**Kick-off: robot vacuum cleaner that also mops**

A consumer brand wants an entry model for flats with hard floors and short carpet. Its customers complain that cheap robots leave dirt in corners and get stuck under sofas. We build it under contract, 50,000 a year, at an ex-works cost of no more than 45 dollars without dock and remote control.

**Size.** It must pass under furniture with 85 mm of clearance, stay within 350 by 350 mm in plan, and turn round in a 500 mm gap. Mass: 3 kg at most, dry.

**Cleaning.** 1.2 kPa of suction, 0.25 L of dirt, 0.1 L of water. It must clean right into a square corner and sweep at least 20 mm beyond its own outline.

**Driving.** 0.25 m/s on the flat, and over door strips 8 mm high. It must not fall down stairs. A touch of 5 N from the front or side must register, and the drives must stop when it is lifted.

**Power.** The brand's range runs on 14.4 V. Rated power is 30 W at full suction; a charge must last 100 minutes of usual cleaning. Expect three runs a week over a two-year warranty, about 500 hours, in dust, hair and some water.

**Dock.** The brand's dock exists. It gives 24 V and 0.6 A through two sprung pins, 92 mm apart and about 40 mm behind the machine's front face, which press up with about 2 N each. It guides the machine in by infrared.

**Safety.** IEC 60335-1 and 60335-2-2. Plastic that holds the cells or the dock's contacts must be UL 94 V-0. The battery may be reached only with a tool; emptying and cleaning need none.

**Making.** We are a moulding and assembly house for small appliances. Our largest press closes with 450 t, and we can't mould two materials in one shot. Assembly is by hand with power screwdrivers.

**Design reasoning**

**A square nose on a round tail**

The corner decides the outline. A round body 290 mm wide stops 145 × (√2 − 1) = 60 mm short of a square corner. A side brush set 25 mm inside its rim would need bristles of about 85 mm. A square nose with 15 mm corners leaves only 6 mm. With brush hubs at x 137, y ±115 (x forward from the centre of the tail), the corner lies about 43 mm from the hub, and a reach of 57 mm covers it. The bristles then stand 25 mm past the side and 28 mm past the front, measured from the bumper's soft strip.

The price is turning room. From the midpoint of the axle to the outside of a front corner I get 205 mm, so the machine needs a gap of 410 mm where a round one would need 290. The brief allows 500. I keep the tail round so that it stays inside that circle.

**What goes where under 75 mm**

The bin needs the deepest clear space, so it goes between the wheels, right behind the roller. The duct between them is then only 15 mm long. A bin in the tail would need over 100 mm of duct, and would push the battery and blower into the middle. Between its mesh and front wall the bin holds about 62 × 123 × 43 mm, or 0.31 L after the cover's finger dish.

Behind it lie the blower on the left and the battery on the right. Four 18650 cells in series give 14.4 V. Stacked two by two they take 37 mm of width; side by side they would take 74 mm and run into the tail caster. The water tank clips under the belly, where its cloth can reach the floor. The main board lies over the roller's chamber.

**Wheels that follow, a roller that doesn't**

Two driven wheels, 218 mm apart, steer by their difference in speed. Fixed wheels would hang in the air whenever the nose rides up a door strip, so each sits on an arm that drops 24 mm. A floating roller would follow carpet better, but it needs a moving tray and a flexible duct. The cost aim rules that out. The roller is fixed, and its tufts sweep 1 mm deep.

That makes the body's height matter, so the wheel springs must be weaker than the load on the wheels: the arms then rest on their upper stops. Each spring pulls with about 17 N, 32 mm above the pivot, and the wheel stands 65 mm ahead of it: 17 × 32 / 65 = 8.4 N. Two make 17 N against a weight of 25.5 N at an estimated 2.6 kg. The arms' own weight adds a little to the springs, so this works only as long as casters and cloth carry clearly less than the remaining 8.5 N; that is to be tested.

For the drive, an 8 mm strip is the hard case. A 65 mm wheel meets its edge 21 mm ahead of the axle, so half the weight asks for 12.8 N × 0.021 m = 0.27 N m. A 370-size brushed motor, limited to 13 mN m, gives 13 × 56 × 0.73 = 0.53 N m through three spur stages (12:42, 12:48, 12:48). The last gear then carries 0.53 / 0.0144 = 37 N on teeth 4 mm wide with module 0.6, or about 50 MPa with a form factor of 0.3. Acetal yields at about 65 MPa, so it stands that for the short time of a stall. The wheel's load puts about 21 N on its outer bush, 8 × 6 mm, which is 0.4 MPa; the gear at its limit about doubles that. At 88 rpm the wheel runs at 0.30 m/s.

Grip is less certain: smooth rubber would need a friction of 0.87 on that edge, so the tyre has lugs 2.5 mm deep. Skids and the tank's front rise at about 25° to lift the body over. A caster at the tail and another at the nose keep it level when it brakes.

**Dirt and air**

The roller carries two soft blades and two rows of bristles in shallow vees that lead dirt to a port 64 mm wide. A 385-size brushed motor drives it at 1,200 rpm through a toothed belt, 14:50. Rated torque is 0.038 N m, or 1.9 N at the bristles; a jam shows in the motor's current.

Hair winds round the side brushes too, and a screw through the hub would call for a screwdriver at each cleaning. So each hub clips onto its gear motor's square shaft, which is 7.2 mm long and has a groove. The hub's tongue is 3 mm wide, 1 mm thick and 4.5 mm long from root to barb. The barb reaches 0.4 mm into the groove; less 0.1 mm of play, it must give way by 0.3 mm. That strains the ABS by 2.2% and takes 5.4 N. Over ramps of 45°, with a friction of 0.2, the hub comes off at 5.4 × 1.2 / 0.8 = 8 N. But ABS yields at 2 to 3%, too near for a tongue that bends at every cleaning: the hub must change to acetal, and the pull be worked out again.

The blower is bought, brushless, 14 W. At 15,000 rpm its 56 mm impeller has a tip speed of 44 m/s, which fits its rating of 1.2 kPa. I spend money here because brushes would wear soonest at this speed. Foam gaskets seal both bin ports, and a rubber flap holds the dirt in when the bin is lifted out.

**Feeling walls, edges and hands**

The bumper slides 4 mm aft on two sleeves. Each slot ends in a 45° vee, so a push from the side also drives it aft. Its two springs give 2 N when the switches make contact after 0.85 mm; the switches add up to 0.8 N. From the side, with a friction of 0.2, that becomes about 4.3 N. At 0.3 m/s the machine brings 0.12 J. The springs take under a tenth of that, and the soft strip and the sleeves take the rest.

Six infrared sensors look down. The front pair sees an edge 134 mm before the drive wheels get there. A wheel that drops trips a switch about 6 mm before it is fully down.

**Moulds, leads and assembly**

At 50,000 a year nearly everything is injection moulded. The shell covers about 770 cm²; at 0.5 t/cm² it needs 385 t and fits the largest press in one piece. The chassis and battery door are PC-ABS V0, since they hold the cells and the contacts. Shell, bumper and housings are cheaper ABS, gears acetal, and lid and bin polycarbonate. Walls are mostly 1.7 to 3 mm with 0.7° of draft. Where a hook or notch would need a slide, I lean its edges by 3 to 4° so that cavity and core can shut on each other. Soft parts are moulded alone: tyres stretch over keys, strip and blades snap in on barbed pegs.

Motors, blower, pack, switches, bushes and belt are bought. Leads run along both sides of the bin well to keyed plugs, with slack at the arms and the bumper. All drives at their limits take 5.2 A, behind a 6.3 A fuse.

Wheel modules and roller tray are built apart, then screwed to the chassis. Blower and main board follow, then the shell with seven screws, and the bumper with two. Roller, guard, brushes and tank go on last, from below. Bin, filter, guard, roller, side brushes and tank come off by hand. The battery door has two screws, and the tank has to come off first.

**Against the brief**

- Height 75 mm; plan 311 by 293 mm over the soft strip, 339 by 344 mm with the brushes; turning gap 410 mm: met.
- Mass: about 2.6 kg, an estimate; to be weighed.
- Suction: 1.2 kPa is the blower's rating; the value at the mouth is to be tested. Filter, ducts and leaks will leave less there, so the buyer must say where the 1.2 kPa counts; at the mouth, it takes a stronger blower.
- Dirt 0.31 L: met. Water: about 0.1 L filled to the brim, with nothing to spare; to be measured.
- Corner and 25 mm of sweep: met by geometry.
- Speed 0.30 m/s: met. 8 mm strip: torque suffices, grip to be tested.
- Stairs and stop on lifting: provided for, to be tested.
- 5 N touch: about 3 N from the front and 4.3 N on the bumper's sides, to be tested; missed on the body's sides behind the bumper, which feel nothing. Each of these sides must get a sprung panel that closes a switch at under 5 N; its springs are still to be worked out, and the extra mouldings and switches count against the 45 dollars.
- 100 minutes: 31.7 Wh at an estimated 18 W gives 105 minutes from a new pack, to be tested. After the warranty's 300 or so charges, cells typically keep about 80%, or 84 minutes: missed, until the pack gets cells of over 2,600 mAh in place of 2,200. At the full 30 W it is one hour.
- 500 hours: to be tested. The brushed motors and the unsealed side-brush gearboxes are the weak spots: the makers must state the motors' life, and the gearboxes need a seal round the output shaft.
- Dock: contacts 92 mm apart, 40 mm behind the bumper's face: met. Charging at 16.8 V × 0.59 A = 9.9 W stays within the dock's 14.4 W: met. Homing by two infrared receivers: to be tested.
- V-0 around cells and contacts: specified; the grade bought must carry that rating at the battery door's thinnest wall, 1.25 mm. A tool for the battery: met. Emptying and cleaning by hand: met for bin and filter; guard and tank let go when their hooks are pressed in, and the effort is to be tested; open for the side brushes until the pull of an acetal clip is worked out; whether that clip holds when a brush snags is to be tested. IEC 60335: to be tested.
- 45 dollars: not costed; parts, moulding and labour have to be priced before release. The fixed roller, the brushed drives, and hooks and notches moulded without slides serve it.

The model that follows doesn't have the side panels, the larger cells, the acetal brush hubs or the gearbox seals yet. They hold up its release: without the panels and cells it misses the brief, and without the hubs and seals it may not last.

design.py (build123d, millimetres) builds the pieces and their assembly, and ends with product, the parts list, where each made piece names the folder of its shop programs. Its other words: bodies: what moves as one, the first standing still; joins: how the copies of a body hold; joints: a tree, each at 0 in the pose drawn; stops: copies that meet at the end of a range; couples: gears, screws, belts and cables; followers: pushed along until they touch; rolls: how it runs on the floor; springs: their two ends; cables: drawn only; order: each copy with the way it comes from, and how far; show: about six seconds of the product at work; along: threaded on before the wire is fixed; limbs: a latch, tab or flap that bends as part of its piece; yearly: how many are made in a year; spec: the ratings, loads, sizes and flows of such a product; drives: what moves each axis; tools: tool points with their payload. Part 1 of 4:

FILE: design.py
"""D-shaped robot vacuum and mop. x forward, y left, z up; the origin lies on the floor under the centre of the round tail."""
import math
from functools import cache

from build123d import *


# ---- Mouldings and screws
WALL, THIN, RIB = 2, 1.7, 1.3
SHELL_WALL, CHASSIS_WALL = 3, 3
DRAFT, PIN_DRAFT, SHUT_DRAFT = 0.7, 0.55, 4  # walls; cored holes; edges along which steel shuts on steel
COVE, RIB_COVE, CHASSIS_COVE = 0.9, 0.6, 1.4  # radii of inside corners: thin walls, roots of ribs, the chassis' walls
GATE_POCKET = 0.6  # room for the vestige of a neighbour's gate
SCREW, PILOT, CLEAR, BOSS = 2.9, 2.3, 3.2, 6  # tapping screw 2.9, its pilot and clearance holes, its boss
SMALL_SCREW, SMALL_PILOT, SMALL_CLEAR, SMALL_BOSS = 2.2, 1.7, 2.5, 4.8  # the same for tapping screw 2.2
STIFF_PILOT = 1.9  # its pilot in the chassis' stiffer PC-ABS
SWITCH_SCREW, SWITCH_PILOT, SWITCH_BOSS = 1.9, 1.5, 4  # the screws through a detector switch
POST, POST_BORE = 10, 6.6  # hollow post that sinks a screw's head
GRIP, PIN_GRIP = 0.06, 0.025  # interference of pressed seats, and of knurled pins measured on their smooth part
RUN = 0.2  # play of a moulded journal or eye

# ---- Body
R, HEIGHT = 145, 75
BELLY, SILL = 15, 25.5  # underside of the chassis, and its seam with the shell
FLOOR = BELLY + CHASSIS_WALL
CREASE, CREASE_FRONT, SHOULDER = 66, 67.7, 30  # the shoulder's lower edge at the tail and at the front, and its slope
TOP, SHELL_X = 74.5, 95
BLEND = 2  # radius of the creases round shell and bumper
WING_Z, WING_RAMP = 72, (83, 90)
WING_BAND = (13, 9.5)  # width of the bevel beside the lid, at the rear and at the front
NOSE_X, NOSE_Y, NOSE_R, NOSE_TOP, NOSE_BEVEL = 155, 138, 11, 72.5, 4
NOSE_SKIRT, NOSE_RIM = 106, 64  # the nose is open ahead of and under these
SEAT = 19.6  # top of the coamings that carry the modules

# ---- Lid, deck and button
LID_FRONT, LID_CORNER = (89.5, 78.5), (-89, 94)
LID_R, LID_CENTRE, LID_LOW, LID_GAP = 140, (7, 0), 72, 0.9
RECESS_Z = 69.5  # room to press the lid
HINGE, HINGE_PIN, KNUCKLE = (87.4, 71.9), 2, (67, 76)
TROUGH_X, TROUGH_Z = (83, 91), 68.6
HEEL, HEEL_HALF, HEEL_STOP = (85.2, 71.1), 49, 3.6  # where the open lid's heel bears on a ridge, half its length, the ridge's thickness
LID_OPEN = 100
LATCH, LATCH_SEAT = (-116, 0), LID_LOW - 4
STRIP_X, DECK_X, DECK_Y = (95.2, 100.4), (100.6, 149.6), 127.5
STRIP_PEGS = [(sum(STRIP_X) / 2 + 0.8, y) for y in (-105, -35, 35, 105)]
DECK_PEGS = [(125, y) for y in (-112, 112)]
DECK_GATE = (14, 1.1)  # width and height
PEG, PEG_HOLE, PEG_SLOT = 2.4, 2.8, 4.6  # one peg of each piece stands in a round hole, the others in slots
BUTTON_X, RING_SIZE, CAP_SIZE = 127, (30, 24), (25.6, 19.6)
BUTTON_BOARD_Z, BUTTON_TRAVEL, BUTTON_PLAY = 63.4, 0.25, 0.3
BUTTON_SCREWS = [(BUTTON_X, y) for y in (-21, 21)]

# ---- Rear insert: half outlines (y, z), seen from behind
REAR_OPENING = [(92, 33.8), (113, 57.3), (110.5, 59.9)]
REAR_BEVEL = [(93.4, 32.4), (114.6, 57.4), (111.2, 61.2)]
REAR_FRAME = [(89.6, 36.3), (110.6, 57.1)]
REAR_PANE = [(87.8, 39.1), (105.2, 54.1)]
REAR_FLANGE = (117, 30.5, 62.5)
EXHAUST_TOP, EXHAUST_LOW = (97, 57.5, 59.3), (87, 34.2, 35.9)  # half length, lower and upper edge of the slots

# ---- Bumper
BUMPER_X, BUMPER_R, BUMPER_CREASE = (101.5, 164), 15, 67.6
BUMPER_STEP, BUMPER_FOOT = 24, 2.5
BUMPER_WALL, BUMPER_RIM, BUMPER_TRAVEL = 3.4, (154.3, 130.5), 4
BUMPER_FLOAT = 2  # its travel to each side
WINDOW, WINDOW_T = (108.3, 41.3, 61.1), 2  # rear end, lower and upper edge; thickness at the lower
WINDOW_R = 3
WINDOW_TAB = (157, 162.4, 12, 40.5, 42.5)  # a tab goes through the bumper's wall and takes the gate: its ends, width, underside and top
RUBBER, RUBBER_OUT, RUBBER_IN, RUBBER_EDGE, RUBBER_R = (107.5, 26.9, 33.8), 1.7, 1.4, 0.6, 1.5
RUBBER_PEGS = (-115, -58, 0, 58, 115)
RUBBER_Z = sum(RUBBER[1:]) / 2  # tongues, springs and switches lie level with the strip, so that a blow doesn't pitch the bumper
GUIDES, GUIDE_SIZE, SLEEVE_D = [(144, y) for y in (-95, 95)], (13, 15), 6
TONGUE_T = 2.4
GUIDE_Z = RUBBER_Z - TONGUE_T / 2 - 0.15
GUIDE_SEAT = GUIDE_Z + TONGUE_T + 0.3
BUMP_SPRING_Y, BUMP_SPRING_X, BUMP_SPRING_D = 28, 142, 5.5
BUMP_SWITCH = (147, 77.5, 27.5)  # close to the guide, so that a corner's blow trips it too
EYE_GAP, EYE_WALL = 7, 1.6  # from emitter to receiver, and the light barrier between them
EYES, DOCK_EYES, EYE_Z = (-100, -52, 0, 52, 100), (-18, 18), 51  # infrared pairs and dock receivers
SENSOR_BOARD_X, SENSOR_SCREWS = 155.4, (-76, 76)

# ---- Wheels
AXLE_X, WHEEL_D, WHEEL_W, WHEEL_Y = 12, 65, 18, 109
TYRE_STRETCH = 0.3  # on the radius, as much as the load flattens the lugs
RIM_D, LUG_DEPTH, LUG_PAIRS, LUG_WIDTHS = 55, 2.5, 18, (4.1, 1.9)
AXLE = (AXLE_X, WHEEL_D / 2)

# ---- Wheel modules. An arm's own frame: x from the axle to the motor, z outward from the motor's seat.
STAGES = [(0.5, 12, 42), (0.6, 12, 48), (0.6, 12, 48)]  # module, pinion, wheel; from the motor on
SHIFT, BACKLASH = 0.3, 0.1
SPANS = [m * (a + b) / 2 for m, a, b in STAGES]
SECOND_U, FIRST_U, MOTOR_U = SPANS[2], SPANS[2] + SPANS[1], sum(SPANS)
ARM_Y, ARM_TILT = 98.5, 8.7
PLATE, CASE_DEPTH, CASE_R, CASE_MOTOR_R = 1.8, 11.8, 17.2, 13.2
CASE_LUGS = [(-18.6, 0), (33, -13.7), (33, 13.7)]
ROW_A, ROW_B = (-6.6, -2.6), (-11.3, -7.3)  # the two planes of the large gears
GEAR_HUB, GEAR_LAND, GEAR_GATE = 8, 4.4, 3.1  # a compound gear's hub bears on a land round its pin; its gate, at this radius, turns over a groove
GEAR_PIN, AXLE_D, AXLE_HEX, AXLE_END, STUB_D = 2, 8, 6.8, 15.3, 5
AXLE_BUSH, STUB_BUSH = (AXLE_D, 12, 6), (STUB_D, 8, 3)
PIVOT, PIVOT_D, DROP = (-53, 31), 3, 22
LEVER_TIP, LEVER_PEG = (-55, 63), 5
STOP_Y, STOP_T, STOP_RIB, STOP_RIB_END = (ARM_Y + 0.8, ARM_Y + 4.6), 3.4, 1.6, 1.5  # the drop stop; the rib that backs it, and its height at the wheel's arch
LEAD_FORK = (8, 137, 55)  # holds the lead where its slack begins
SPRING_Y, SPRING_POST_X, SPRING_POST, SPRING_D, SPRING_WIRE = 91.5, 30, 3.2, 5.4, 0.8
NECK_D, NECK_L, NECK_AFT, NECK_SEAT = 3.2, 1.4, 1.8, 3.1  # the neck for the spring's hook; its axis and its seat lie so far behind the lever's tip
LIP, LIP_W, LIP_T, LIP_STEEL = 0.9, 1.6, 1.5, 7  # the lip that keeps the hook on, and the width of the mould's finger under it
HOUSING, HOUSING_TOP, NOTCH_DRAFT = (-62.3, 48, 80.5, 122.3), 57.3, 3
HOUSING_SCREWS = [(53, 100), (5, 127.3), (-67.3, 88)]
DROP_SWITCH_Y = 111.2

# ---- Roller and its belt
ROLLER, ROLLER_D, CORE_D, CORE_BORE, CORE_HALF = (82, 19), 40, 21, 12, 68  # the tufts sweep 1 deep into the floor
ROLLER_PARKED = 37
BLADE_HALF, BLADE_V, BLADE_ROOT, RAIL_TOP, BLADE_TIP = 65, 4.5, 8.8, 12, 19.4
BLADE_T, BLADE_GROOVE = 1.8, 1.5
BLADE_PEG, BLADE_PEGS = 1.6, [side * y for side in (-1, 1) for y in (16, 33, 50)]
TUFT_D, TUFT_GRIP, TUFT_DEPTH, TUFT_PITCH, TUFT_V = 2.5, 0.05, 3.2, 8, 26
TUFTS = [(side + TUFT_V * (1 - abs(k) / 4), k * TUFT_PITCH) for side in (0, 180) for k in range(-8, 9)]  # angle, place along the axis; the ends lead, like the blades', and gather dirt to the middle
SQUARE, PLUG_FLANGE, PLUG_END = 6, 24, 76.3
TRAY, TRAY_TOP = (59, 105, -91.5, 71.5), 42.5
TRAY_SCREWS = [(54, -62), (54, 62), (110, -62), (110, 24)]
CAP_Y, CAP_SIDE = (-84, -77), 10
BELT_PITCH, BELT_W, BELT_TEETH, BIG_TEETH, SMALL_TEETH = 1.5, 4, 92, 50, 14  # six of the small pulley's teeth are in mesh
BELT_SPAN, BELT_TILT, BELT_Y, BELT_SET = 44.16, 18, 80.1, 0.5  # the motor shifts so far each way to set the tension
BELT_LAND, BELT_BACK, BELT_TOOTH = 0.2, 0.4, [(0.2, 0.55), (0.48, 0)]  # half a tooth: along the belt, depth under the land
BELT_COVER_Y, BELT_CASE_R = 83.8, (15.3, 13.2)
BELT_LUGS = [(-8, 15.3), (33, -10.4), (33, 10.4)]  # along and across the belt
CASE_SCREWS = [(x, TRAY_TOP + 2) for x in (70, 88)]
BEARING = (12, 18, 4)  # 6701
GUARD_Z, GUARD_LATCHES = 4.5, [(x, y, turn) for x, turn in ((TRAY[1] + 3.5, 0), (TRAY[0] - 3.5, 180)) for y in (-42, 42)]
GUARD_LUG, GUARD_PLAY = (2, 3.4), 0.35  # a lug's section, and its play in the floor's opening
MOUTH, SQUEEGEE_X, SQUEEGEE_T = 32, 62.8, 1.2
HOOK_T, HOOK_W, BARB, BARB_LEAD, HOOK_PLAY = 1.2, 10, 1.1, 3.2, 0.15

# ---- Side brushes
BRUSH, BRUSH_REACH, BRUSH_FORK = (137, 115), 57, 64
GEARMOTOR_TURN, GEARMOTOR_SPAN, GEARMOTOR_EAR_Z = 195, 24, 26
GEARMOTOR_EARS = [(12, -17), (12, 17), (42, 0)]
HUB_Z, HUB_D, BRUSH_SQUARE = (10.5, 17.9), 12.6, 5  # the hub turns half sunk in the belly, above a sill of 10
SHAFT_END, SHAFT_GROOVE, SHAFT_NECK = 10.7, (11.4, 12.9), 4  # lower end of the brush's shaft, its groove, and its diameter there
CLIP_Z, CLIP_ROOT, CLIP_TIP = 12.1, 16.6, 2.1  # the hub's barb, the root of its tongue, and the barb's distance from the axis
HUB_ARM, HUB_WELL = 10.2, 22
TUFT_ROOT, TUFT_SLOPE, BRUSH_PARKED = (4.6, 14.9), 21, 232

# ---- Air path
BIN, BIN_TOP, BIN_COVER_Z = (-40, 44, -64, 64), 70.5, 63.5
WELL_TOP, WELL_PLAY = 62.7, 1.2
BIN_KEY = (16, 14)  # one corner is cut off so far and so high: turned round, the bin stands on the well's rib and the lid won't shut
INLET, OUTLET = (-32, 32, 25.5, 37.5), (17, 53, 22.5, 33.5)  # the ports: y and z
FILTER_X, MESH_T = (-32, -22), 1.5
GASKET_T, GASKET_BAND, FLANGE_X = 3, 3.7, (-41.6, 45.6)
BIN_BARBS, BIN_MAGNET, MAGNET_Z = (-32, 32), (33, 0), 60.3
BAIL_Z, BAIL_PIN, BAIL_T, BAIL_ARM, BAIL_BAR, BAIL_PLAY = 67.6, 2, 4.2, 4, 6.5, 0.3
BAIL_X = (BIN[0] - BAIL_PLAY - BAIL_ARM, BIN[1] + BAIL_PLAY + BAIL_ARM)
BAIL_REACH, BAIL_FLOOR = BIN[3] + 0.5 + BAIL_BAR, 65
FINGER_BAY, FINGER_FLOOR = (-13, 17, 69.4, 85), 59.5
COVER_DISH, DISH_Z, MAGNET = (-12, 18, -18, 18), 54.5, (8, 5)
FAN, FAN_Z, FAN_INLET, IMPELLER_D = (-82, 35), (36.7, 55), 27, 56
VOLUTE_MOUTH, VOLUTE_T = (-30, 17, 36.5), 1.5  # the blower's outlet, from its axis: x, and from y to y
FAN_EARS, FAN_EAR_Z, FAN_SLEEVE = [(-53, 68), (-122, 26)], 42, (3.1, 4, 4)

# ---- Underside
TAIL, NOSE = dict(x=-105, d=20, trail=7, well=35.4), dict(x=130, d=30, trail=5, well=42.4)  # the two swivel casters
CASTER_W, CASTER_AXLE, STEM_D = 12, 3, 4
CASTER_PLAY = 0.3  # each side of a wheel: room for the vestige of its gate
FORK_RISE, ROOF_RISE, SOCKET_RISE = 2, 7.5, 15.5  # fork's plate, well's roof and socket's top, above the wheel
# Skids of about 25 degrees lift the body over a sill's edge ahead of the casters, the guard and the belt case: y; x at the belly, at the toe, at the heel
SKIDS, SKID_Z, SKID_T = [(-32, 152.5, 129, 110), (32, 152.5, 129, 110), (21, -83, -105, -112)], 4, 2.4
PACK, PACK_Z, CELL_D = (-120, -52, -61.5, -24.5), 19.2, 18.5  # four 18650 cells, two by two
DOOR_SCREWS = [(-68, 4.5), (-102, -70.5)]
PACK_SOCKET, SOCKET_SIZE, SOCKET_ENDS = (-73.5, -13), (13.5, 8.5), (-15, 6)
NICHE, NICHE_TOP = (-82, -54, -25, -3), 48  # the pack is plugged in while it lies beside the open bay; its lead then folds into this niche
TANK, TANK_Z, TANK_HOOK = (-82, 20, -69, 69), (2.4, 13), (-36, 74)
TANK_TOE, TANK_RAMP, WELD_RIDGE = (-3, 1.2), 25, 0.3  # its front is a ramp that comes down behind the axle
TANK_PEGS, TANK_PEG = [(TANK_HOOK[0] + dx, side * 72) for dx in (-11, 11) for side in (-1, 1)], 3.4
WICKS, FILLER, BAFFLES, TAPES, CLOTH_T = [(-27, y) for y in (-45, -15, 15, 45)], (-58, 0), (-35, -12), (-60, -14), 3
CONTACTS, CONTACT_SIZE, CONTACT_T = [(124, y) for y in (-46, 46)], (16, 12), 0.4
ROCKER, ROCKER_Z = (67, 126), 19.5  # sunk, so that no sill can switch it
# Cliff sensors (x, y, turn): ahead of the drive wheels, behind them, and at the front rim ahead of the nose caster
CLIFFS = [(92, -128, 180), (92, 128, 180), (-71, -107.5, -90), (-71, 107.5, 90), (146.5, -58, -90), (146.5, 58, 90)]
SENSOR_SIZE, CLIFF_EAR, EAR_T = (16, 8), (11, 5), 1.2
WALL_SENSOR, WALL_SENSOR_EAR = (122, -131, 47), 12
FLOOR_RIB, FLOOR_RIB_TOP = 1.5, 24.5
LONG_RIBS = [(TRAY[1] + 0.3, NOSE_X, -80.7)] + [(-R, -71.8, y) for y in (-88, 88)]  # from x, to x, at y
CROSS_RIBS = [(x, 66.2, 80.2) for x in (-10, 25)] + [(x, 122.6, R) for x in (-16, 42)]  # at x, from y, to y; on both sides
SHELL_SCREWS, SHELL_SEAT = [(-130.5, 0)] + [(x, side * y) for x, y in ((-88, 98), (30, 131), (68, 108)) for side in (-1, 1)], 55

# ---- Boards
BOARD, BOARD_Z, BOARD_T, SMALL_BOARD_T = (52, 146, -68, 68), 51, 1.6, 1.2
BOARD_SCREWS = [(x, side * y) for x, y in ((72, 50), (142, 38)) for side in (-1, 1)]

# Plugs along the main board's sides: side, x, ways, pitch. The charger has a series of its own, so that no motor's lead fits it.
PLUGS = {"power switch": (1, 60, 2, 3.96), "fan": (1, 109, 4, 2), "charger": (1, 118.75, 2, 2.5), "battery": (-1, 60, 3, 3.96), "wall sensor": (-1, 108, 3, 2), "roller": (-1, 117, 2, 2),
         **{f"{hand} {name}": (side, x, ways, 2) for hand, side in (("left", 1), ("right", -1))
            for name, x, ways in (("rear cliff", 71.5, 3), ("wheel", 85, 7), ("front cliff", 98.5, 3), ("brush", 126.5, 2), ("nose", 136.5, 5))}}
# By pitch: JST series, height and depth of a header with its plug, and its width beyond the outer pins
PLUG_SERIES = {1.25: ("GH", 4.25, 6, 2.5), 2: ("PH", 4.8, 9.6, 4), 2.5: ("XH", 6.1, 13.5, 4.9), 3.96: ("VH", 8.5, 15, 4)}
PLUG_OUT = 2  # how far a plug stands past the edge
POWER_PINS = (13.4, 1.7)  # the VH headers' holes: behind the edge, and across
BUTTON_LINK, SENSOR_LINK = (106, 30), (137, -22)  # mouths of the plugs to the two small boards
SENSOR_BOARD, SENSOR_PLUG_Y = (-112, 112, 42, 60), 30
BUTTON_BOARD = (107, 146, -26, 36)

# ---- Bought parts: catalogue sizes
WHEEL_MOTOR = dict(d=24.4, length=30.8, boss=(6.4, 1.7), screws=8.5, shaft=(2, 7.5))  # 370 size
ROLLER_MOTOR = dict(d=27.7, length=37.8, boss=(10, 2), screws=8, shaft=(2.3, 12))  # 385 size
MOTOR_SCREW, MOTOR_TAP, WASHER_T = 2.5, 3.5, 0.5
KNURLED_PINS = {"Pivot pin": (PIVOT_D, 45), "Gear pin": (GEAR_PIN, 14), "Caster axle": (CASTER_AXLE, 20), "Idle pin": (3, 14), "Lid pin": (HINGE_PIN, 14), "Handle pin": (BAIL_PIN, 6)}  # drawn smooth
TACT_H, SWITCH_T, SWITCH_PITCH = 4.3, 5.8, 6.5
# Long-stroke detector switch. Its lever's tip stands 11.6 above the holes, makes contact from 10.8 +-0.3 down, and bottoms at 5.8; bumper and arm press it to SWITCH_PRESSED.
SWITCH_HINGE, SWITCH_LEVER, SWITCH_LIFT, SWITCH_SWING, SWITCH_PRESSED = (-5.4, 5.3), 10.8, 35, 33, 7.65
ROCKER_CUT, ROCKER_BEZEL, ROCKER_DEPTH, ROCKER_TABS = (19, 13), (21, 15), (12, 19), 7
LATCH_D, LATCH_L, STRIKE_D, STRIKE_T = 10, 40, 15, 1.5  # drill-in push latch; it lets go when pressed by 1.8
RUBBER_GROMMET_HOLE = 6  # hole in the panel
RUBBER_GROMMET_T = 1.5  # panel thickness
RUBBER_GROMMET_BORE = 4  # bore, for the cable
RUBBER_GROMMET_OD = 9  # flange diameter
RUBBER_GROMMET_F = 1.5  # flange thickness, each side
RUBBER_GROMMET_H = 4.5  # height over all
RUBBER_GROMMET_SKIN = 0  # skin that closes the bore at the outer face, 0 if open

SIDES = (1, -1)  # left, right
CUT, KEEP = Mode.SUBTRACT, Mode.INTERSECT


# ======================================================================== Sketches and drafted features
def tan(degrees):
    return math.tan(math.radians(degrees))


def turned(point, degrees, about=(0, 0)):
    c, s, x, y = math.cos(math.radians(degrees)), math.sin(math.radians(degrees)), point[0] - about[0], point[1] - about[1]
    return about[0] + c * x - s * y, about[1] + s * x + c * y


def moved(point, degrees, to):
    x, y = turned(point, degrees)
    return to[0] + x, to[1] + y


def both(points):
    """Places on the left, and their twins on the right."""
    return [(x, side * y) for side in SIDES for x, y in points]


def rect(x0, x1, y0, y1, r=0, grow=0):
    with BuildSketch() as s:
        with Locations(((x0 + x1) / 2, (y0 + y1) / 2)):
            Rectangle(abs(x1 - x0) + 2 * grow, abs(y1 - y0) + 2 * grow)
        if r:
            fillet(s.vertices(), r)
    return s.sketch


def pad(at, length, width, r=0, grow=0):
    return rect(at[0] - length / 2, at[0] + length / 2, at[1] - width / 2, at[1] + width / 2, r, grow)


def disc(d, at=(0, 0)):
    with BuildSketch() as s:
        with Locations(at):
            Circle(d / 2)
    return s.sketch


def discs(d, places):
    return [disc(d, at) for at in places]


def poly(points, r=0, rounded=None):
    """A polygon; r rounds all its corners, or those listed."""
    clockwise = sum(a[0] * b[1] - a[1] * b[0] for a, b in zip(points, [*points[1:], points[0]])) < 0
    with BuildSketch() as s:
        Polygon(*(points[::-1] if clockwise else points), align=None)
        if r:
            fillet([v for v in s.vertices() if rounded is None or any(math.dist((v.X, v.Y), points[k]) < 0.01 for k in rounded)], r)
    return s.sketch


def twin(half, r=0):
    """The symmetric polygon of a half outline."""
    return poly([*half, *[(-a, b) for a, b in half[::-1]]], r)


def hexagon(across_flats):
    return poly([turned((across_flats / math.sqrt(3), 0), 60 * k) for k in range(6)])


def hull(circles, grow=0):
    """The outline stretched round circles (x, y, radius), which are listed counter-clockwise."""
    rim = lambda c, angle: (c[0] + (c[2] + grow) * math.cos(angle), c[1] + (c[2] + grow) * math.sin(angle))
    pairs = list(zip(circles, [*circles[1:], circles[0]]))
    normals = [math.atan2(b[1] - a[1], b[0] - a[0]) - math.acos((a[2] - b[2]) / math.dist(a[:2], b[:2])) for a, b in pairs]
    with BuildSketch() as s:
        with BuildLine():
            for (a, b), start, end in zip(pairs, normals, [*normals[1:], normals[0]]):
                Line(rim(a, start), rim(b, start))
                ThreePointArc(rim(b, start), rim(b, start + (end - start) % math.tau / 2), rim(b, end))
        make_face()
    return s.sketch


def slot(a, b, width):
    return hull([(*a, width / 2), (*b, width / 2)])


def drawn(outline, start, end, taper=DRAFT, along="z", r=0):
    """An outline extruded from start to end, narrowing by the taper; r rounds the end's edges. It lies in (x, y), (y, z) or (x, z) for along z, x or y."""
    plane, way = {"z": (Plane.XY, 1), "x": (Plane.YZ, 1), "y": (Plane.XZ, -1)}[along]
    base, up = plane.offset(way * start), math.copysign(1, way * (end - start))
    pull = Plane(base.origin, z_dir=base.z_dir * up)
    solid = extrude(base * outline, abs(end - start), dir=pull.z_dir, mode=Mode.PRIVATE).solid()
    solid = solid.draft([f for f in solid.faces() if abs(f.normal_at().dot(pull.z_dir)) < 0.5], pull, taper) if taper else solid
    return solid.fillet(r, solid.faces().sort_by(Axis(pull.origin, pull.z_dir))[-1].edges()) if r else solid


def rooted(solid, foot, top, r):
    """A wall, rib or boss that stands on the level foot, with its root rounded into that floor."""
    floor = drawn(rect(-2 * R, 2 * R, -2 * R, 2 * R), foot, foot - math.copysign(2, top - foot), 0)
    joined = (floor + solid).solid()
    root = joined.edges().filter_by(Plane.XY).filter_by_position(Axis.Z, foot - 0.01, foot + 0.01)
    return joined.fillet(r, [edge for edge in root if edge.length < 4 * R - 1]) - floor


def walls(outlines, foot, top, root=COVE, taper=DRAFT, r=0):
    """Adds drafted walls, ribs or bosses with rounded roots to the part in hand."""
    add([rooted(drawn(outline, foot, top, taper, r=r), foot, top, root) for outline in (outlines if isinstance(outlines, list) else [outlines])])


def round_roots(part, axis, level, r=COVE):
    """Rounds the roots of all that stands free on the face at this level of the part in hand."""
    face = part.faces().filter_by(axis).filter_by_position(axis, level - 0.01, level + 0.01).sort_by(SortBy.AREA)[-1]
    fillet([edge for ring in face.inner_wires() for edge in ring.edges()], r)


def prism(outlines, start, end, taper=DRAFT, along="z", mode=Mode.ADD, r=0):
    """Adds drafted extrusions to the part in hand, or cuts them from it."""
    add([drawn(outline, start, end, taper, along, r) for outline in (outlines if isinstance(outlines, list) else [outlines])], mode=mode)


def bore(d, places, start, end, along="z"):
    prism(discs(d, places), start, end, 0, along, CUT)


def bosses(places, foot, top, d=BOSS, along="z"):
    """Drafted bosses that measure d at the top."""
    prism(discs(d + 2 * abs(top - foot) * tan(DRAFT), places), foot, top, along=along)


def pilots(places, top, bottom, d=PILOT, along="z"):
    """Drafted pilot holes with a lead-in."""
    prism(discs(d, places), top, bottom, PIN_DRAFT, along, CUT)
    prism(discs(d + 0.8, places), top, top + math.copysign(0.45, bottom - top), 45, along, CUT)


def lathe(points, degrees=360):
    """A profile (radius, z) revolved about z."""
    return revolve(Plane.XZ * poly(points), Axis.Z, degrees, mode=Mode.PRIVATE).solid()


def hook_flanks(foot, top):
    """A snap arm narrows toward its barb, so that the steel under the barb shuts on a slope."""
    return drawn(pad((0, 0), 12, HOOK_W + 2 * (BELLY - foot) * tan(SHUT_DRAFT)), foot, top, SHUT_DRAFT)


def hook(foot, catch):
    """A snap arm from z = foot, behind x = 0, whose barb faces +x and bears at z = catch."""
    lean = (catch - foot) * tan(DRAFT)
    side = poly([(-HOOK_T - 2 * lean, foot), (-lean, foot), (0, catch), (BARB, catch), (BARB, catch + 0.5), (-0.4, catch + BARB_LEAD), (-HOOK_T, catch + BARB_LEAD)])
    return drawn(side, -HOOK_W, HOOK_W, 0, "y") & hook_flanks(foot, catch + BARB_LEAD + 1)


def mirrored(part, plane=Plane.XZ):
    with BuildPart() as p:
        add(part)
        mirror(about=plane, mode=Mode.REPLACE)
    return p.part


# ======================================================================== Shell, lid, deck and rear insert
def wall_r(z, inset=0):
    """Half width of the shell's side wall at a height."""
    return R - inset - (z - SILL) * tan(DRAFT)


def wall_cone(inset):
    return lathe([(0, 0), (wall_r(0, inset), 0), (wall_r(2 * HEIGHT, inset), 2 * HEIGHT), (0, 2 * HEIGHT)])


def shell_section(crease, inset):
    """Side walls, shoulders and top."""
    low, knee = SILL - bool(inset), crease - inset * tan(45 - SHOULDER / 2)
    half = [(wall_r(low, inset), low), (wall_r(knee, inset), knee), (wall_r(knee, inset) - (TOP - inset - knee) / tan(SHOULDER), TOP - inset)]
    return poly([*half, *[(-y, z) for y, z in half[::-1]]], BLEND, (1, 4))


def lid_y(x):
    """Half width of the lid."""
    return LID_FRONT[1] + (LID_CORNER[1] - LID_FRONT[1]) * (LID_FRONT[0] - x) / (LID_FRONT[0] - LID_CORNER[0])


def lid_plan(front, grow=0, r=3):
    rear = -R - 5
    return poly([(rear, -lid_y(rear) - grow), (front, -lid_y(front) - grow), (front, lid_y(front) + grow), (rear, lid_y(rear) + grow)], r, (1, 2))


def wing(side, inset):
    """The sunken facet beside the lid."""
    rear, out, edge = -R + 20, side * (R + 5), lambda x, band: side * (lid_y(x) + LID_GAP + 0.5 + band)
    floor = [(rear, edge(rear, WING_BAND[0])), (WING_RAMP[0], edge(WING_RAMP[0], WING_BAND[1])), (WING_RAMP[0], out), (rear, out)]
    brim = [(rear, edge(rear, 0)), (WING_RAMP[1], edge(WING_RAMP[1], 0)), (WING_RAMP[1], out), (rear, out)]
    return Solid.make_loft([Wire.make_polygon([(*at, z - inset) for at in ring]) for ring, z in ((floor, WING_Z), (brim, TOP + 0.05))], ruled=True)


def nose_plan(inset=0, rear=SHELL_X - 10):
    x, y = NOSE_X - inset, NOSE_Y - inset
    return poly([(rear, -y), (x, -y), (x, y), (rear, y)], NOSE_R - inset, (1, 2))


@cache
def shell_body(inset):
    """The shell's outside as one solid; with an inset, the room in it."""
    low, knee = SILL - bool(inset), NOSE_TOP - NOSE_BEVEL - inset * tan(22.5)
    tail = shell_section(CREASE, inset)
    with BuildPart() as p:
        with BuildSketch(Plane.YZ):
            add(tail)
            add(rect(0, 2 * R, 0, HEIGHT), mode=KEEP)
        revolve(axis=Axis.Z, revolution_arc=180)
        with BuildSketch(Plane.YZ):
            add(tail)
        with BuildSketch(Plane.YZ.offset(SHELL_X + 1)):
            add(shell_section(CREASE_FRONT, inset))
        loft(ruled=True)
        prism(rect(-2 * R, SHELL_X + 0.4 - inset, -2 * R, 2 * R), low, HEIGHT, mode=KEEP)
        prism(nose_plan(inset, WING_RAMP[0] - 10), low, knee)
        prism(nose_plan(inset + (knee - low) * tan(DRAFT), WING_RAMP[0] - 10), knee, NOSE_TOP - inset, 45)
        add([wing(side, inset) for side in SIDES], mode=CUT)
        recess = lid_plan(TROUGH_X[1] + inset, LID_GAP + inset, 2 + inset)
        prism(recess if inset else recess & disc(2 * (LID_R + LID_GAP), LID_CENTRE), TOP + 1, RECESS_Z - inset, mode=CUT, r=0 if inset else RIB_COVE)
        prism(rect(*TROUGH_X, -LID_FRONT[1], LID_FRONT[1], 1 + inset, inset - 0.1), TOP + 1, TROUGH_Z - inset, mode=CUT, r=0 if inset else RIB_COVE)
    return p.part


def nose_opening():
    """What is left out of the nose's front and sides, behind the bumper."""
    return drawn(rect(NOSE_SKIRT, NOSE_X + 10, -R - 5, R + 5), SILL - 1, NOSE_RIM, SHUT_DRAFT)


def rear_opening():
    return drawn(twin(REAR_OPENING, 0.9), -R - 2, -R / 2, along="x")


def rear_bevel():
    return drawn(twin(REAR_BEVEL, 1.5), -R - 2, -R / 2, along="x")


def pin_grooves():
    """Seats of the lid's pins, open below."""
    (x, z), r, depth = HINGE, HINGE_PIN / 2 + 0.05, 8
    side, inner = hull([(x, z - depth, r + depth * tan(SHUT_DRAFT)), (x, z, r)]), LID_FRONT[1] - 0.7 - depth * tan(SHUT_DRAFT)
    return [drawn(side, 0, s * (LID_FRONT[1] + 4.2), 0, "y") & drawn(rect(x - 5, x + 5, s * inner, s * R), z - depth, HEIGHT, SHUT_DRAFT) for s in SIDES]


def bail_recess(grow):
    """The bin's handle lies in it; a bay at each end lets a fingertip under the handle."""
    x0, x1, y0, y1 = FINGER_BAY
    bays = [drawn(rect(x0, x1, side * y0, side * y1, 4 + grow, grow), RECESS_Z - grow, FINGER_FLOOR - grow, 2, r=COVE + grow) for side in SIDES]
    return [drawn(rect(*BAIL_X, -BAIL_REACH, BAIL_REACH, 8 + grow, 1.4 + grow), RECESS_Z - grow, BAIL_FLOOR - grow, 2, r=COVE + grow), *bays]


@cache
def make_shell():
    under = RECESS_Z - SHELL_WALL
    with BuildPart() as p:
        add(shell_body(0))
        add(shell_body(SHELL_WALL), mode=CUT)
        add([nose_opening(), rear_opening()], mode=CUT)
        add(rear_bevel() - wall_cone(0.5), mode=CUT)
        # Screw bosses
        guides = [drawn(pad(at, *GUIDE_SIZE, 4, 0.2), NOSE_TOP - 1, GUIDE_SEAT) for at in GUIDES]
        add([drawn(disc(BOSS + 0.4, at), TOP, SHELL_SEAT) & shell_body(SHELL_WALL / 2) for at in SHELL_SCREWS] + guides)
        pilots(SHELL_SCREWS, SHELL_SEAT, under)
        prism([pad(at, *GUIDE_SIZE, 2.2, -THIN) for at in GUIDES], NOSE_TOP, GUIDE_SEAT + WALL, mode=CUT)
        bosses(GUIDES, GUIDE_SEAT + WALL, GUIDE_SEAT + 9, BOSS - 0.5)
        pilots(GUIDES, GUIDE_SEAT, GUIDE_SEAT + 9)
        bosses(BUTTON_SCREWS, NOSE_TOP - SHELL_WALL, BUTTON_BOARD_Z + SMALL_BOARD_T, SMALL_BOSS)
        pilots(BUTTON_SCREWS, BUTTON_BOARD_Z + SMALL_BOARD_T, NOSE_TOP - 1.2, SMALL_PILOT)
        # Bin hatch and latch seat
        add(bail_recess(THIN))
        add(bail_recess(0), mode=CUT)
        prism([pad((x, side * BIN[3] / 1.5), 2 * BAIL_ARM - 2, 6) for x in BAIL_X for side in SIDES], BAIL_FLOOR, BAIL_Z - BAIL_T / 2, 0)  # the handle rests on these
        prism(rect(*BIN, 5, WELL_PLAY + 0.6), BAIL_Z, BAIL_FLOOR - THIN, 2, mode=CUT)
        bosses([LATCH], under, LATCH_SEAT - SHELL_WALL, STRIKE_D + 5)
        bosses([LATCH], LATCH_SEAT - SHELL_WALL, LATCH_SEAT - 10, LATCH_D + 3.6)
        prism(disc(STRIKE_D + 2, LATCH), RECESS_Z, LATCH_SEAT, 5, mode=CUT)
        bore(LATCH_D, [LATCH], LATCH_SEAT - 10, LATCH_SEAT)
        # Hinge: each pin lies on a shelf and ends in a groove; it goes in through a slot
        prism([rect(HINGE[0] - 3, HINGE[0] + 3, s * (LID_FRONT[1] + 1.2), s * (LID_FRONT[1] + 5.6), 1) for s in SIDES], NOSE_TOP + 0.2, HINGE[1] - 2)
        prism([rect(TROUGH_X[0] - 0.5, HINGE[0] + 0.5, s * (KNUCKLE[1] + 0.3), s * (LID_FRONT[1] - 0.5)) for s in SIDES], TROUGH_Z - 1, HINGE[1] - HINGE_PIN / 2 - 0.05, 0)
        add(pin_grooves(), mode=CUT)
        prism([rect(HINGE[0] - 1.6, HINGE[0] + 1.6, s * (KNUCKLE[0] - 17), s * (KNUCKLE[0] - 0.2)) for s in SIDES], TROUGH_Z + 1, TROUGH_Z - SHELL_WALL - 1, 0, mode=CUT)
        prism(rect(HEEL[0] - HEEL_STOP, HEEL[0], -HEEL_HALF, HEEL_HALF), TROUGH_Z - 1, LID_LOW - 0.3)  # takes the open lid's thrust off the pins
        prism(pad((BUTTON_X, 0), *RING_SIZE, 4.2, 0.2), NOSE_TOP, NOSE_TOP - SHELL_WALL, 0, mode=CUT)
        play = (PEG_SLOT - PEG_HOLE) / 2
        for pegs in (STRIP_PEGS, DECK_PEGS):
            holes = [disc(PEG_HOLE, (x, y)) if k == len(pegs) // 2 else slot((x, y - play), (x, y + play), PEG_HOLE) for k, (x, y) in enumerate(pegs)]
            prism(holes, NOSE_TOP - SHELL_WALL - 0.1, NOSE_TOP + 0.1, 0, mode=CUT)
    return p.part


def lid_disc():
    land = LID_LOW + 0.5
    return lathe([(0, LID_LOW), (LID_R, LID_LOW), (LID_R, land), (LID_R - (HEIGHT - land) / tan(SHOULDER - 3), HEIGHT), (0, HEIGHT)]).moved(Pos(*LID_CENTRE))


def pin_ways():
    """The lid is thinner where its pins go in."""
    return [drawn(rect(HINGE[0] - 2.6, R, side * (HEEL_HALF + 0.6), side * R), LID_LOW, HEIGHT - WALL, 0) for side in SIDES]


@cache
def make_lid():
    r = LID_FRONT[0] - HINGE[0]
    with BuildPart() as p:
        prism(lid_plan(LID_FRONT[0]), LID_LOW, HEIGHT)
        chamfer(p.edges().group_by(Axis.Z)[-1], 1)
        add(lid_disc(), mode=KEEP)
        # Heel and knuckles
        add(pin_ways(), mode=CUT)
        tip = turned((HEEL[0] + 1, HEEL[1]), LID_OPEN, HINGE)
        add(drawn(hull([(*tip, 1), (tip[0], LID_LOW + 0.5, 1.1)]), -HEEL_HALF, HEEL_HALF, 0, "y") & drawn(rect(0, R, -HEEL_HALF, HEEL_HALF), LID_LOW, TROUGH_Z))
        knuckle = poly([(HINGE[0] - r - 0.1, HEIGHT - WALL + 0.2), (HINGE[0] - r, HINGE[1] - r), (HINGE[0] + r - 0.15, HINGE[1] - r), (HINGE[0] + r - 0.05, HEIGHT - WALL + 0.2)], r - 0.3, (1, 2))
        add([drawn(knuckle, side * KNUCKLE[0], side * KNUCKLE[1], 0, "y") for side in SIDES])
        for side in SIDES:
            bore(HINGE_PIN - PIN_GRIP, [HINGE], side * (KNUCKLE[0] - 1), side * R, "y")
    return p.part


@cache
def make_deck_panel():
    x0, x1 = DECK_X
    with BuildPart() as p:
        prism(poly([(x0, -DECK_Y), (x1, -DECK_Y), (x1, DECK_Y), (x0, DECK_Y)], 4, (1, 2)), NOSE_TOP, TOP, 2)
        prism(pad((BUTTON_X, 0), *RING_SIZE, 4.1, 0.1), NOSE_TOP, TOP, 0, mode=CUT)
        prism(discs(PEG, DECK_PEGS), NOSE_TOP, NOSE_TOP - WALL, 2)
    return p.part


def strip_pocket():
    """Takes the vestige of the deck panel's gate."""
    width, high = DECK_GATE
    return drawn(rect(STRIP_X[1] - GATE_POCKET, STRIP_X[1] + 1, -width / 2 - 1, width / 2 + 1), NOSE_TOP, NOSE_TOP + high + 0.2, SHUT_DRAFT)


@cache
def make_trim_strip():
    with BuildPart() as p:
        prism(rect(*STRIP_X, -DECK_Y, DECK_Y), NOSE_TOP, TOP + 0.2, 1)
        chamfer(p.edges().group_by(Axis.Z)[-1], 0.3)
        prism(discs(PEG, STRIP_PEGS), NOSE_TOP, NOSE_TOP - WALL, 2)
        add(strip_pocket(), mode=CUT)
    return p.part


RING_SHOULDER = NOSE_TOP - SHELL_WALL - 1.5


@cache
def make_light_ring():
    """Carries the lamps' light up round the button, and guides it."""
    foot, under = BUTTON_BOARD_Z + SMALL_BOARD_T, NOSE_TOP - SHELL_WALL
    with BuildPart() as p:
        prism(pad((0, 0), *RING_SIZE, 5.7, THIN), foot, under)
        prism(pad((0, 0), *RING_SIZE, 4), under, TOP)
        chamfer(p.edges().group_by(Axis.Z)[-1], 0.4)
        prism(pad((0, 0), *RING_SIZE, 4), foot, RING_SHOULDER, mode=CUT)
        prism(pad((0, 0), *CAP_SIZE, 2.8, 0.3), RING_SHOULDER, TOP, mode=CUT)
        prism(pad((0, 0), *CAP_SIZE, 3.1, RIB_COVE), RING_SHOULDER, RING_SHOULDER + 0.4, 45, mode=CUT)  # clears the root of the button's collar
    return p.part


@cache
def make_button():
    """Rests on the switch; the play above its collar takes up the tolerances."""
    collar = RING_SHOULDER - BUTTON_PLAY
    low = collar - 1.2
    with BuildPart() as p:
        walls(pad((0, 0), *CAP_SIZE, 2.5), collar, HEIGHT, RIB_COVE, r=0.6)
        prism(pad((0, 0), *CAP_SIZE, 3.7, 1.2), low, collar)
        prism(pad((0, 0), *CAP_SIZE, 1.2, -RIB), low, HEIGHT - 1.5, mode=CUT, r=COVE)
        walls(disc(2.6), HEIGHT - 1.5, BUTTON_BOARD_Z + SMALL_BOARD_T + TACT_H, RIB_COVE, 2)  # stem
    return p.part


def rear_pane(grow=0):
    return drawn(twin([(y + 2 * grow, z + way * grow) for (y, z), way in zip(REAR_PANE, (-1, 1))], 0.8), -R - 2, -R / 2, along="x") - wall_cone(1.5)


@cache
def make_rear_frame():
    y, z0, z1 = REAR_FLANGE
    slots = []
    for half, low, high in (EXHAUST_TOP, EXHAUST_LOW):
        slots += [rect(half * (k / 2 - 1) + 0.8 * (k > 0), half * (k / 2 - 0.5) - 0.8 * (k < 3), low, high) for k in range(4)]
    with BuildPart() as p:
        add(drawn(rect(-y, y, z0, z1, 3), -R - 2, -R / 2, 0, "x") & wall_cone(SHELL_WALL))
        add(drawn(twin(REAR_FRAME, 0.9), -R / 2 - 15, -R - 2, along="x") & wall_cone(0))
        add(wall_cone(SHELL_WALL + 1.5), mode=CUT)
        add(rear_pane(0.1), mode=CUT)
        prism(slots, -R - 2, -R / 2, 0, "x", CUT)
    return p.part


@cache
def make_rear_pane():
    with BuildPart() as p:
        add(rear_pane())
        add(wall_cone(0), mode=KEEP)
    return p.part


# ======================================================================== Bumper
def bumper_plan(inset=0, rear=BUMPER_X[0] - 15):
    """The sides close in toward the front by the draft."""
    x, half = BUMPER_X[1] - inset, lambda at: R - inset * math.hypot(1, tan(DRAFT)) - (at - BUMPER_X[0]) * tan(DRAFT)
    return poly([(rear, -half(rear)), (x, -half(x)), (x, half(x)), (rear, half(rear))], BUMPER_R - inset, (1, 2))


def bumper_wedge(low=BELLY, high=HEIGHT, rear=BUMPER_X[0]):
    """Its height closes in likewise."""
    front = BUMPER_X[1] + 30
    fall = (front - rear) * tan(DRAFT - 0.1)
    return drawn(poly([(rear, low), (front, low + fall), (front, high - fall), (rear, high)]), -R - 60, R + 60, 0, "y")


def band_side(band, r, grow=0):
    """A band's outline, seen from the side; it widens toward the front by the bumper's draft."""
    rear, low, high = band[0] - grow, band[1] - grow, band[2] + grow
    front = BUMPER_X[1] + 30
    rise = (front - rear) * tan(DRAFT - 0.1)
    return drawn(poly([(rear, low), (front, low - rise), (front, high + rise), (rear, high)], r + grow, (0, 3)), -R - 30, R + 30, 0, "y")


def bumper_band(side, outer, inner, foot=BELLY, top=HEIGHT, taper=0):
    """A band that wraps the front and both sides, between two insets; it thins from the foot on by the taper."""
    return (side & drawn(bumper_plan(outer), foot, top, taper)) - drawn(bumper_plan(inner), foot, top, -taper)


def window_band(outer, grow=0):
    return bumper_band(band_side(WINDOW, WINDOW_R, grow), outer, WINDOW_T, WINDOW[1] - 1, HEIGHT, PIN_DRAFT)


def bumper_recesses():
    return [window_band(-1, 0.15), bumper_band(band_side(RUBBER, RUBBER_R, 0.1), -1, RUBBER_IN)]


def bumper_hatch(grow=0):
    """The opening in its top, round the deck."""
    x, y = BUMPER_RIM[0] + grow, BUMPER_RIM[1] + grow
    return poly([(SHELL_X, -y - 0.4), (x, -y + 0.3), (x, y - 0.3), (SHELL_X, y + 0.4)], 4.5 + grow, (1, 2))


def tongue_slots():
    """Their ends are the stops. The springs seat each sleeve in a vee of 45 degrees, which turns a blow on the flank into as much travel aft."""
    flank = [(BUMPER_FLOAT, -BUMPER_FLOAT), (BUMPER_TRAVEL, -BUMPER_FLOAT), (BUMPER_TRAVEL, BUMPER_FLOAT), (BUMPER_FLOAT, BUMPER_FLOAT)]
    return [hull([(x + dx, y + dy, SLEEVE_D / 2 + 0.05) for dx, dy in [(0, 0), *flank]]) for x, y in GUIDES]


def side_eye():
    x, y, z = WALL_SENSOR
    return drawn(rect(x - 8, x + 12, z, z + 8, 3, 1), -R - 30, -R + 6, 2, "y")


@cache
def make_bumper():
    inner, knee = BUMPER_X[1] - BUMPER_WALL, BUMPER_CREASE + 0.5
    with BuildPart() as room:
        prism(bumper_plan(BUMPER_WALL), BUMPER_STEP, knee, 0)
        prism(bumper_plan(BUMPER_WALL), knee, HEIGHT - 1, 45)
        prism(bumper_plan(BUMPER_FOOT + WALL), BELLY - 2, BUMPER_STEP - 1.1, 0)
        prism(bumper_plan(BUMPER_WALL), BUMPER_STEP, BUMPER_STEP - 1.1, 45)
        for z, r in ((knee, BLEND), (BUMPER_STEP, COVE)):
            fillet([edge for edge in room.edges().filter_by(Plane.XY).filter_by_position(Axis.Z, z - 0.1, z + 0.1) if edge.center().X > BUMPER_X[0]], r)
        add(bumper_wedge(BELLY - 2, HEIGHT - 1.5, BUMPER_X[0] - 1), mode=KEEP)
        fillet([edge for edge in room.faces().sort_by(Axis.Z)[-1].edges() if edge.center().X > BUMPER_X[0]], BLEND)
    with BuildPart() as p:
        prism(bumper_plan(), BUMPER_STEP, BUMPER_CREASE, 0)
        prism(bumper_plan(), BUMPER_CREASE, HEIGHT + 0.5, 45)
        prism(bumper_plan(), BUMPER_STEP, BUMPER_STEP - BUMPER_FOOT, 45)
        prism(bumper_plan(BUMPER_FOOT), BELLY - 1, BUMPER_STEP - BUMPER_FOOT, 0)
        for z, r in ((BUMPER_CREASE, BLEND), (BUMPER_STEP, BLEND), (BUMPER_STEP - BUMPER_FOOT, BLEND / 2)):
            fillet([edge for edge in p.edges().filter_by(Plane.XY).filter_by_position(Axis.Z, z - 0.1, z + 0.1) if edge.center().X > BUMPER_X[0]], r)
        add(bumper_wedge(), mode=KEEP)
        rims = [edge for face in p.faces() if abs(face.normal_at().Z) > 0.99 for edge in face.edges() if edge.center().X > BUMPER_X[0] + 1]
        fillet(rims, BLEND / 2)
        add(room.part, mode=CUT)
        prism(bumper_hatch(), NOSE_TOP - 2, HEIGHT + 1, 0, mode=CUT)
        add(bumper_recesses(), mode=CUT)
        # Slotted tongues, spring pegs, switch pushers and board bosses
        for x, y in GUIDES:
            add(drawn(pad((y, RUBBER_Z), GUIDE_SIZE[1], TONGUE_T + 0.2), inner, x - 6.5, PIN_DRAFT, "x"))
        prism(tongue_slots(), GUIDE_Z - 1, GUIDE_Z + TONGUE_T + 1, 0, mode=CUT)
        prism(discs(4, [(s * BUMP_SPRING_Y, RUBBER_Z) for s in SIDES]), inner, inner - 6, 2, "x")
        x, y, z = BUMP_SWITCH
        prism([pad((s * (y + 4.3), RUBBER_Z), 7.6, 1.8) for s in SIDES], inner, x + SWITCH_PRESSED + BUMPER_TRAVEL, 2, "x")
        screws = [(y, EYE_Z) for y in SENSOR_SCREWS]
        bosses(screws, inner, SENSOR_BOARD_X + SMALL_BOARD_T, SMALL_BOSS, "x")
        pilots(screws, SENSOR_BOARD_X + SMALL_BOARD_T, BUMPER_X[1], SMALL_PILOT, "x")
        # Openings behind the window and the rubber
        tunnels = [pad((y + s * EYE_GAP / 2, EYE_Z), EYE_GAP - EYE_WALL - 0.2, 7, 1.5) for y in EYES for s in SIDES]
        prism(tunnels + [pad((y, EYE_Z), 9, 9, 2) for y in DOCK_EYES], inner - 1, BUMPER_X[1], 0, "x", CUT)
        prism([pad((y, EYE_Z), EYE_WALL, 13) for y in EYES], inner, SENSOR_BOARD_X + SMALL_BOARD_T + 0.1, along="x")  # light barriers, from the window down to the board
        add(side_eye(), mode=CUT)
        _, front, width, low, top = WINDOW_TAB
        prism(rect(-width / 2, width / 2, low, top, 0.5, 0.4), inner, front + 0.3, along="x", mode=CUT)
        bore(3.1, [(y, RUBBER_Z) for y in RUBBER_PEGS], inner - 1, BUMPER_X[1], "x")
    return p.part


@cache
def make_window():
    rear, front, width, low, top = WINDOW_TAB
    with BuildPart() as p:
        add(window_band(0))
        prism(rect(rear, front, -width / 2, width / 2), low, top)
    return p.part

@cache
def make_bumper_strip():
    inner, pegs = BUMPER_X[1] - BUMPER_WALL, [(y, RUBBER_Z) for y in RUBBER_PEGS]
    with BuildPart() as p:
        add(bumper_band(band_side(RUBBER, RUBBER_R), -RUBBER_OUT, RUBBER_IN, RUBBER_Z, HEIGHT, PIN_DRAFT))
        face = drawn(bumper_plan(-RUBBER_OUT), RUBBER_Z, HEIGHT, PIN_DRAFT).shell()
        outer = [edge for edge in p.edges() if face.distance_to(edge @ 0.5) < 0.01 and RUBBER_Z + 0.1 < edge.center().Z]
        fillet([edge for edge in outer if edge.center().X < RUBBER[0] + 2 or edge.center().Z > RUBBER[2] - 0.5], RUBBER_EDGE)
        mirror(about=Plane.XY.offset(RUBBER_Z))
        prism(discs(3, pegs), BUMPER_X[1], inner, 0, "x")  # barbed pegs
        prism(discs(3.7, pegs), inner, inner - 2, 20, "x")
    return p.part


# ======================================================================== Tyre and wheel
KEY_D, KEY_HALF = 2.4, 2.9  # ribs on the rim lie in blind pockets of the tyre, and hold it both round and sideways
KEYS = [turned((RIM_D / 2 - 0.4, 0), 60 * k) for k in range(6)]


def rim_crown(grow=0):
    r, half = RIM_D / 2 + grow, WHEEL_W / 2
    return lathe([(0, -half), (r - half * tan(DRAFT), -half), (r, 0), (r - half * tan(DRAFT), half), (0, half)])


@cache
def make_tyre():
    root, half = WHEEL_D / 2 - LUG_DEPTH, WHEEL_W / 2
    with BuildPart() as p:
        for side, widths in ((1, LUG_WIDTHS), (-1, LUG_WIDTHS[::-1])):
            with BuildSketch():
                Circle(root)
                for k, width in enumerate(widths):
                    with PolarLocations(root + 1, LUG_PAIRS, k * 180 / LUG_PAIRS):
                        Trapezoid(width + 0.7, 5, 84, rotation=-90)
                Circle(WHEEL_D / 2, mode=KEEP)
            extrude(amount=side * half)
        add(rim_crown(-TYRE_STRETCH), mode=CUT)
        bore(KEY_D, KEYS, -KEY_HALF - RUN / 2, KEY_HALF + RUN / 2)
    return p.part


@cache
def make_wheel():
    """Dished, so that the axle's bush reaches into the wheel."""
    half, seat = WHEEL_W / 2, AXLE_END - (WHEEL_Y - ARM_Y)
    hub = AXLE_BUSH[2] - PLATE + 0.2 - (WHEEL_Y - ARM_Y)
    with BuildPart() as p:
        add(rim_crown())
        prism(discs(KEY_D + GRIP, KEYS), -KEY_HALF, KEY_HALF, 0)
        prism(disc(RIM_D - 4.4), -half, seat, mode=CUT, r=COVE)
        prism(disc(RIM_D - 4.4), half, seat + THIN, 3, mode=CUT, r=COVE)
        walls(disc(AXLE_HEX + 4.6), seat, hub)
        spoke = rect(5, RIM_D / 2 - 1.5, -0.7, 0.7)
        walls([Rot(0, 0, 60 * k) * spoke for k in range(6)], seat, seat - 3, RIB_COVE, 2)
        walls([Rot(0, 0, 60 * k + 30) * spoke for k in range(6)], seat + THIN, half - 0.6, RIB_COVE, 2)
        prism(hexagon(AXLE_HEX + RUN), hub, seat, mode=CUT)
        prism(hexagon(AXLE_HEX + 0.9), hub, hub + 0.4, 45, mode=CUT)
        bore(CLEAR, [(0, 0)], seat, half)
    return p.part


# ======================================================================== Wheel modules
def teeth(module, count, shift, phase=0):
    """An involute spur gear of 20 degrees; a tooth points along +x, or phase pitches further."""
    angle, pitch = math.radians(20), module * count / 2
    base, tip, root = pitch * math.cos(angle), pitch + module * (1 + shift), pitch - module * (1.25 - shift)
    thick = module * (math.pi / 2 + 2 * shift * math.tan(angle)) - BACKLASH / 2
    involute = lambda a: math.tan(a) - a
    half = lambda r: math.degrees(thick / (2 * pitch) + involute(angle) - involute(math.acos(min(base / r, 1))))
    low, step = max(root, base), 360 / count
    at = lambda r, side, ahead=0: turned((r, 0), ahead * step + side * half(r))
    with BuildLine() as tooth:
        for side in SIDES:
            ThreePointArc(at(low, side), at((low + tip) / 2, side), at(tip, side))
            if root < low:
                Line(at(root, side), at(low, side))
        Line(at(tip, -1), at(tip, 1))
        Line(at(root, 1), at(root, -1, 1))
    return Face(Wire([edge.rotate(Axis.Z, (k + phase) * step) for k in range(count) for edge in tooth.edges()]))


def gear_wheel(stage, row, hub):
    """A stage's large gear, with a thin web between hub and rim."""
    module, _, count = STAGES[stage]
    inside = module * (count - 2.5 - 2 * SHIFT) - 3.4
    with BuildPart() as p:
        prism(teeth(module, count, -SHIFT, 0.5), *row, 0)
        for face, way in zip(row, (1, -1)):
            prism(disc(inside), face, face + way * 1.1, 5, mode=CUT)
        prism(disc(hub), *row, 0)
    return p.part


def pinion(stage):
    return teeth(*STAGES[stage][:2], SHIFT)


GEAR_ENDS = (-PLATE - 0.15, -CASE_DEPTH + 0.15)


@cache
def make_motor_pinion():
    with BuildPart() as p:
        prism(pinion(0), ROW_A[1] + 0.4, ROW_A[0] - 0.4, 0)
        bore(WHEEL_MOTOR["shaft"][0] - GRIP, [(0, 0)], 0, -CASE_DEPTH)
        prism(disc(2.5), ROW_A[1] + 0.4, ROW_A[1] + 0.1, 45, mode=CUT)
    return p.part


@cache
def make_first_gear():
    with BuildPart() as p:
        add(gear_wheel(0, ROW_A, 9.2))
        prism(pinion(1), ROW_A[0], GEAR_ENDS[1], 0)
        prism(disc(GEAR_HUB), ROW_A[1], GEAR_ENDS[0], 3)
        bore(GEAR_PIN + RUN, [(0, 0)], 0, -CASE_DEPTH)
    return p.part


@cache
def make_second_gear():
    with BuildPart() as p:
        add(gear_wheel(1, ROW_B, 9.2))
        prism(pinion(2), ROW_B[1], GEAR_ENDS[0], 0)
        prism(disc(GEAR_HUB), ROW_B[0], GEAR_ENDS[1], 3)
        bore(GEAR_PIN + RUN, [(0, 0)], 0, -CASE_DEPTH)
    return p.part


@cache
def make_output_gear():
    """The last gear and the wheel's axle in one."""
    journal = AXLE_BUSH[2] - PLATE + 0.1
    with BuildPart() as p:
        add(gear_wheel(2, ROW_A, 9.6))
        prism(disc(9.6), ROW_A[1], GEAR_ENDS[0], 0)
        prism(disc(AXLE_D - RUN), GEAR_ENDS[0], journal, 0)
        prism(hexagon(AXLE_HEX), journal, AXLE_END)
        prism(disc(STUB_D + 0.8), ROW_A[0], GEAR_ENDS[1])
        prism(disc(STUB_D - RUN), GEAR_ENDS[1], -CASE_DEPTH - 2.6, 0)
        pilots([(0, 0)], AXLE_END, journal)
        prism(disc(2.5), -CASE_DEPTH - 3, journal, mode=CUT)
    return p.part


def in_arm(point):
    """A place (x, z) of the robot in the left arm's frame."""
    return turned((AXLE[0] - point[0], point[1] - AXLE[1]), -ARM_TILT)


MOTOR_AT = (AXLE[0] - MOTOR_U * math.cos(math.radians(ARM_TILT)), AXLE[1] + MOTOR_U * math.sin(math.radians(ARM_TILT)))
PEG_DROPPED = turned(LEVER_TIP, -DROP, PIVOT)
DROP_SWITCH_X = PEG_DROPPED[0] + LEVER_PEG / 2 - 0.05 + SWITCH_PRESSED
DROP_SWITCH_SCREWS = [(DROP_SWITCH_X, DROP_SWITCH_Y + s * SWITCH_PITCH / 2) for s in SIDES]
SPRING_ENDS = (LEVER_TIP[0] - NECK_SEAT, SPRING_POST_X + SPRING_POST)  # the hooks bear on the far faces of peg and post
LIP_Z, ON_LEVER_TIP = SPRING_Y - SPRING_WIRE / 2 - ARM_Y, Pos(*in_arm(LEVER_TIP)) * Rot(0, 0, -ARM_TILT)
MOTOR_SCREWS = [(MOTOR_U, side * WHEEL_MOTOR["screws"]) for side in SIDES]
GEAR_PINS = [(FIRST_U, 0), (SECOND_U, 0)]
PIVOT_ENDS, PIVOT_BORE, BUSH_SEAT = (HOUSING[2] + PLATE + 0.4 - ARM_Y, HOUSING[3] - PLATE - 0.4 - ARM_Y), PIVOT_D + 0.2, AXLE_BUSH[1] - 0.05


def gate_groove(at, face, way):
    floor = face + way * GATE_POCKET
    return drawn(disc(GEAR_HUB + 0.6, at), face, floor, 5) - drawn(disc(GEAR_LAND, at), face, floor, -5)


def case_outline(grow=0):
    rear, low, high = [(*at, SMALL_BOSS / 2 + 0.4) for at in CASE_LUGS]
    axle, second = (0, 0, CASE_R), (SECOND_U, 0, CASE_R)
    return hull([rear, axle, second, low, (MOTOR_U, 0, CASE_MOTOR_R), high, second, axle], grow)


def under_lip():
    """Steel that passes the lever's rim, and forms the hook's seat and the inner face of its lip."""
    return ON_LEVER_TIP * drawn(pad((NECK_SEAT + LIP_STEEL / 2, 0), LIP_STEEL, LIP_STEEL, 2), LIP_Z, PIVOT_ENDS[1], -NOTCH_DRAFT)
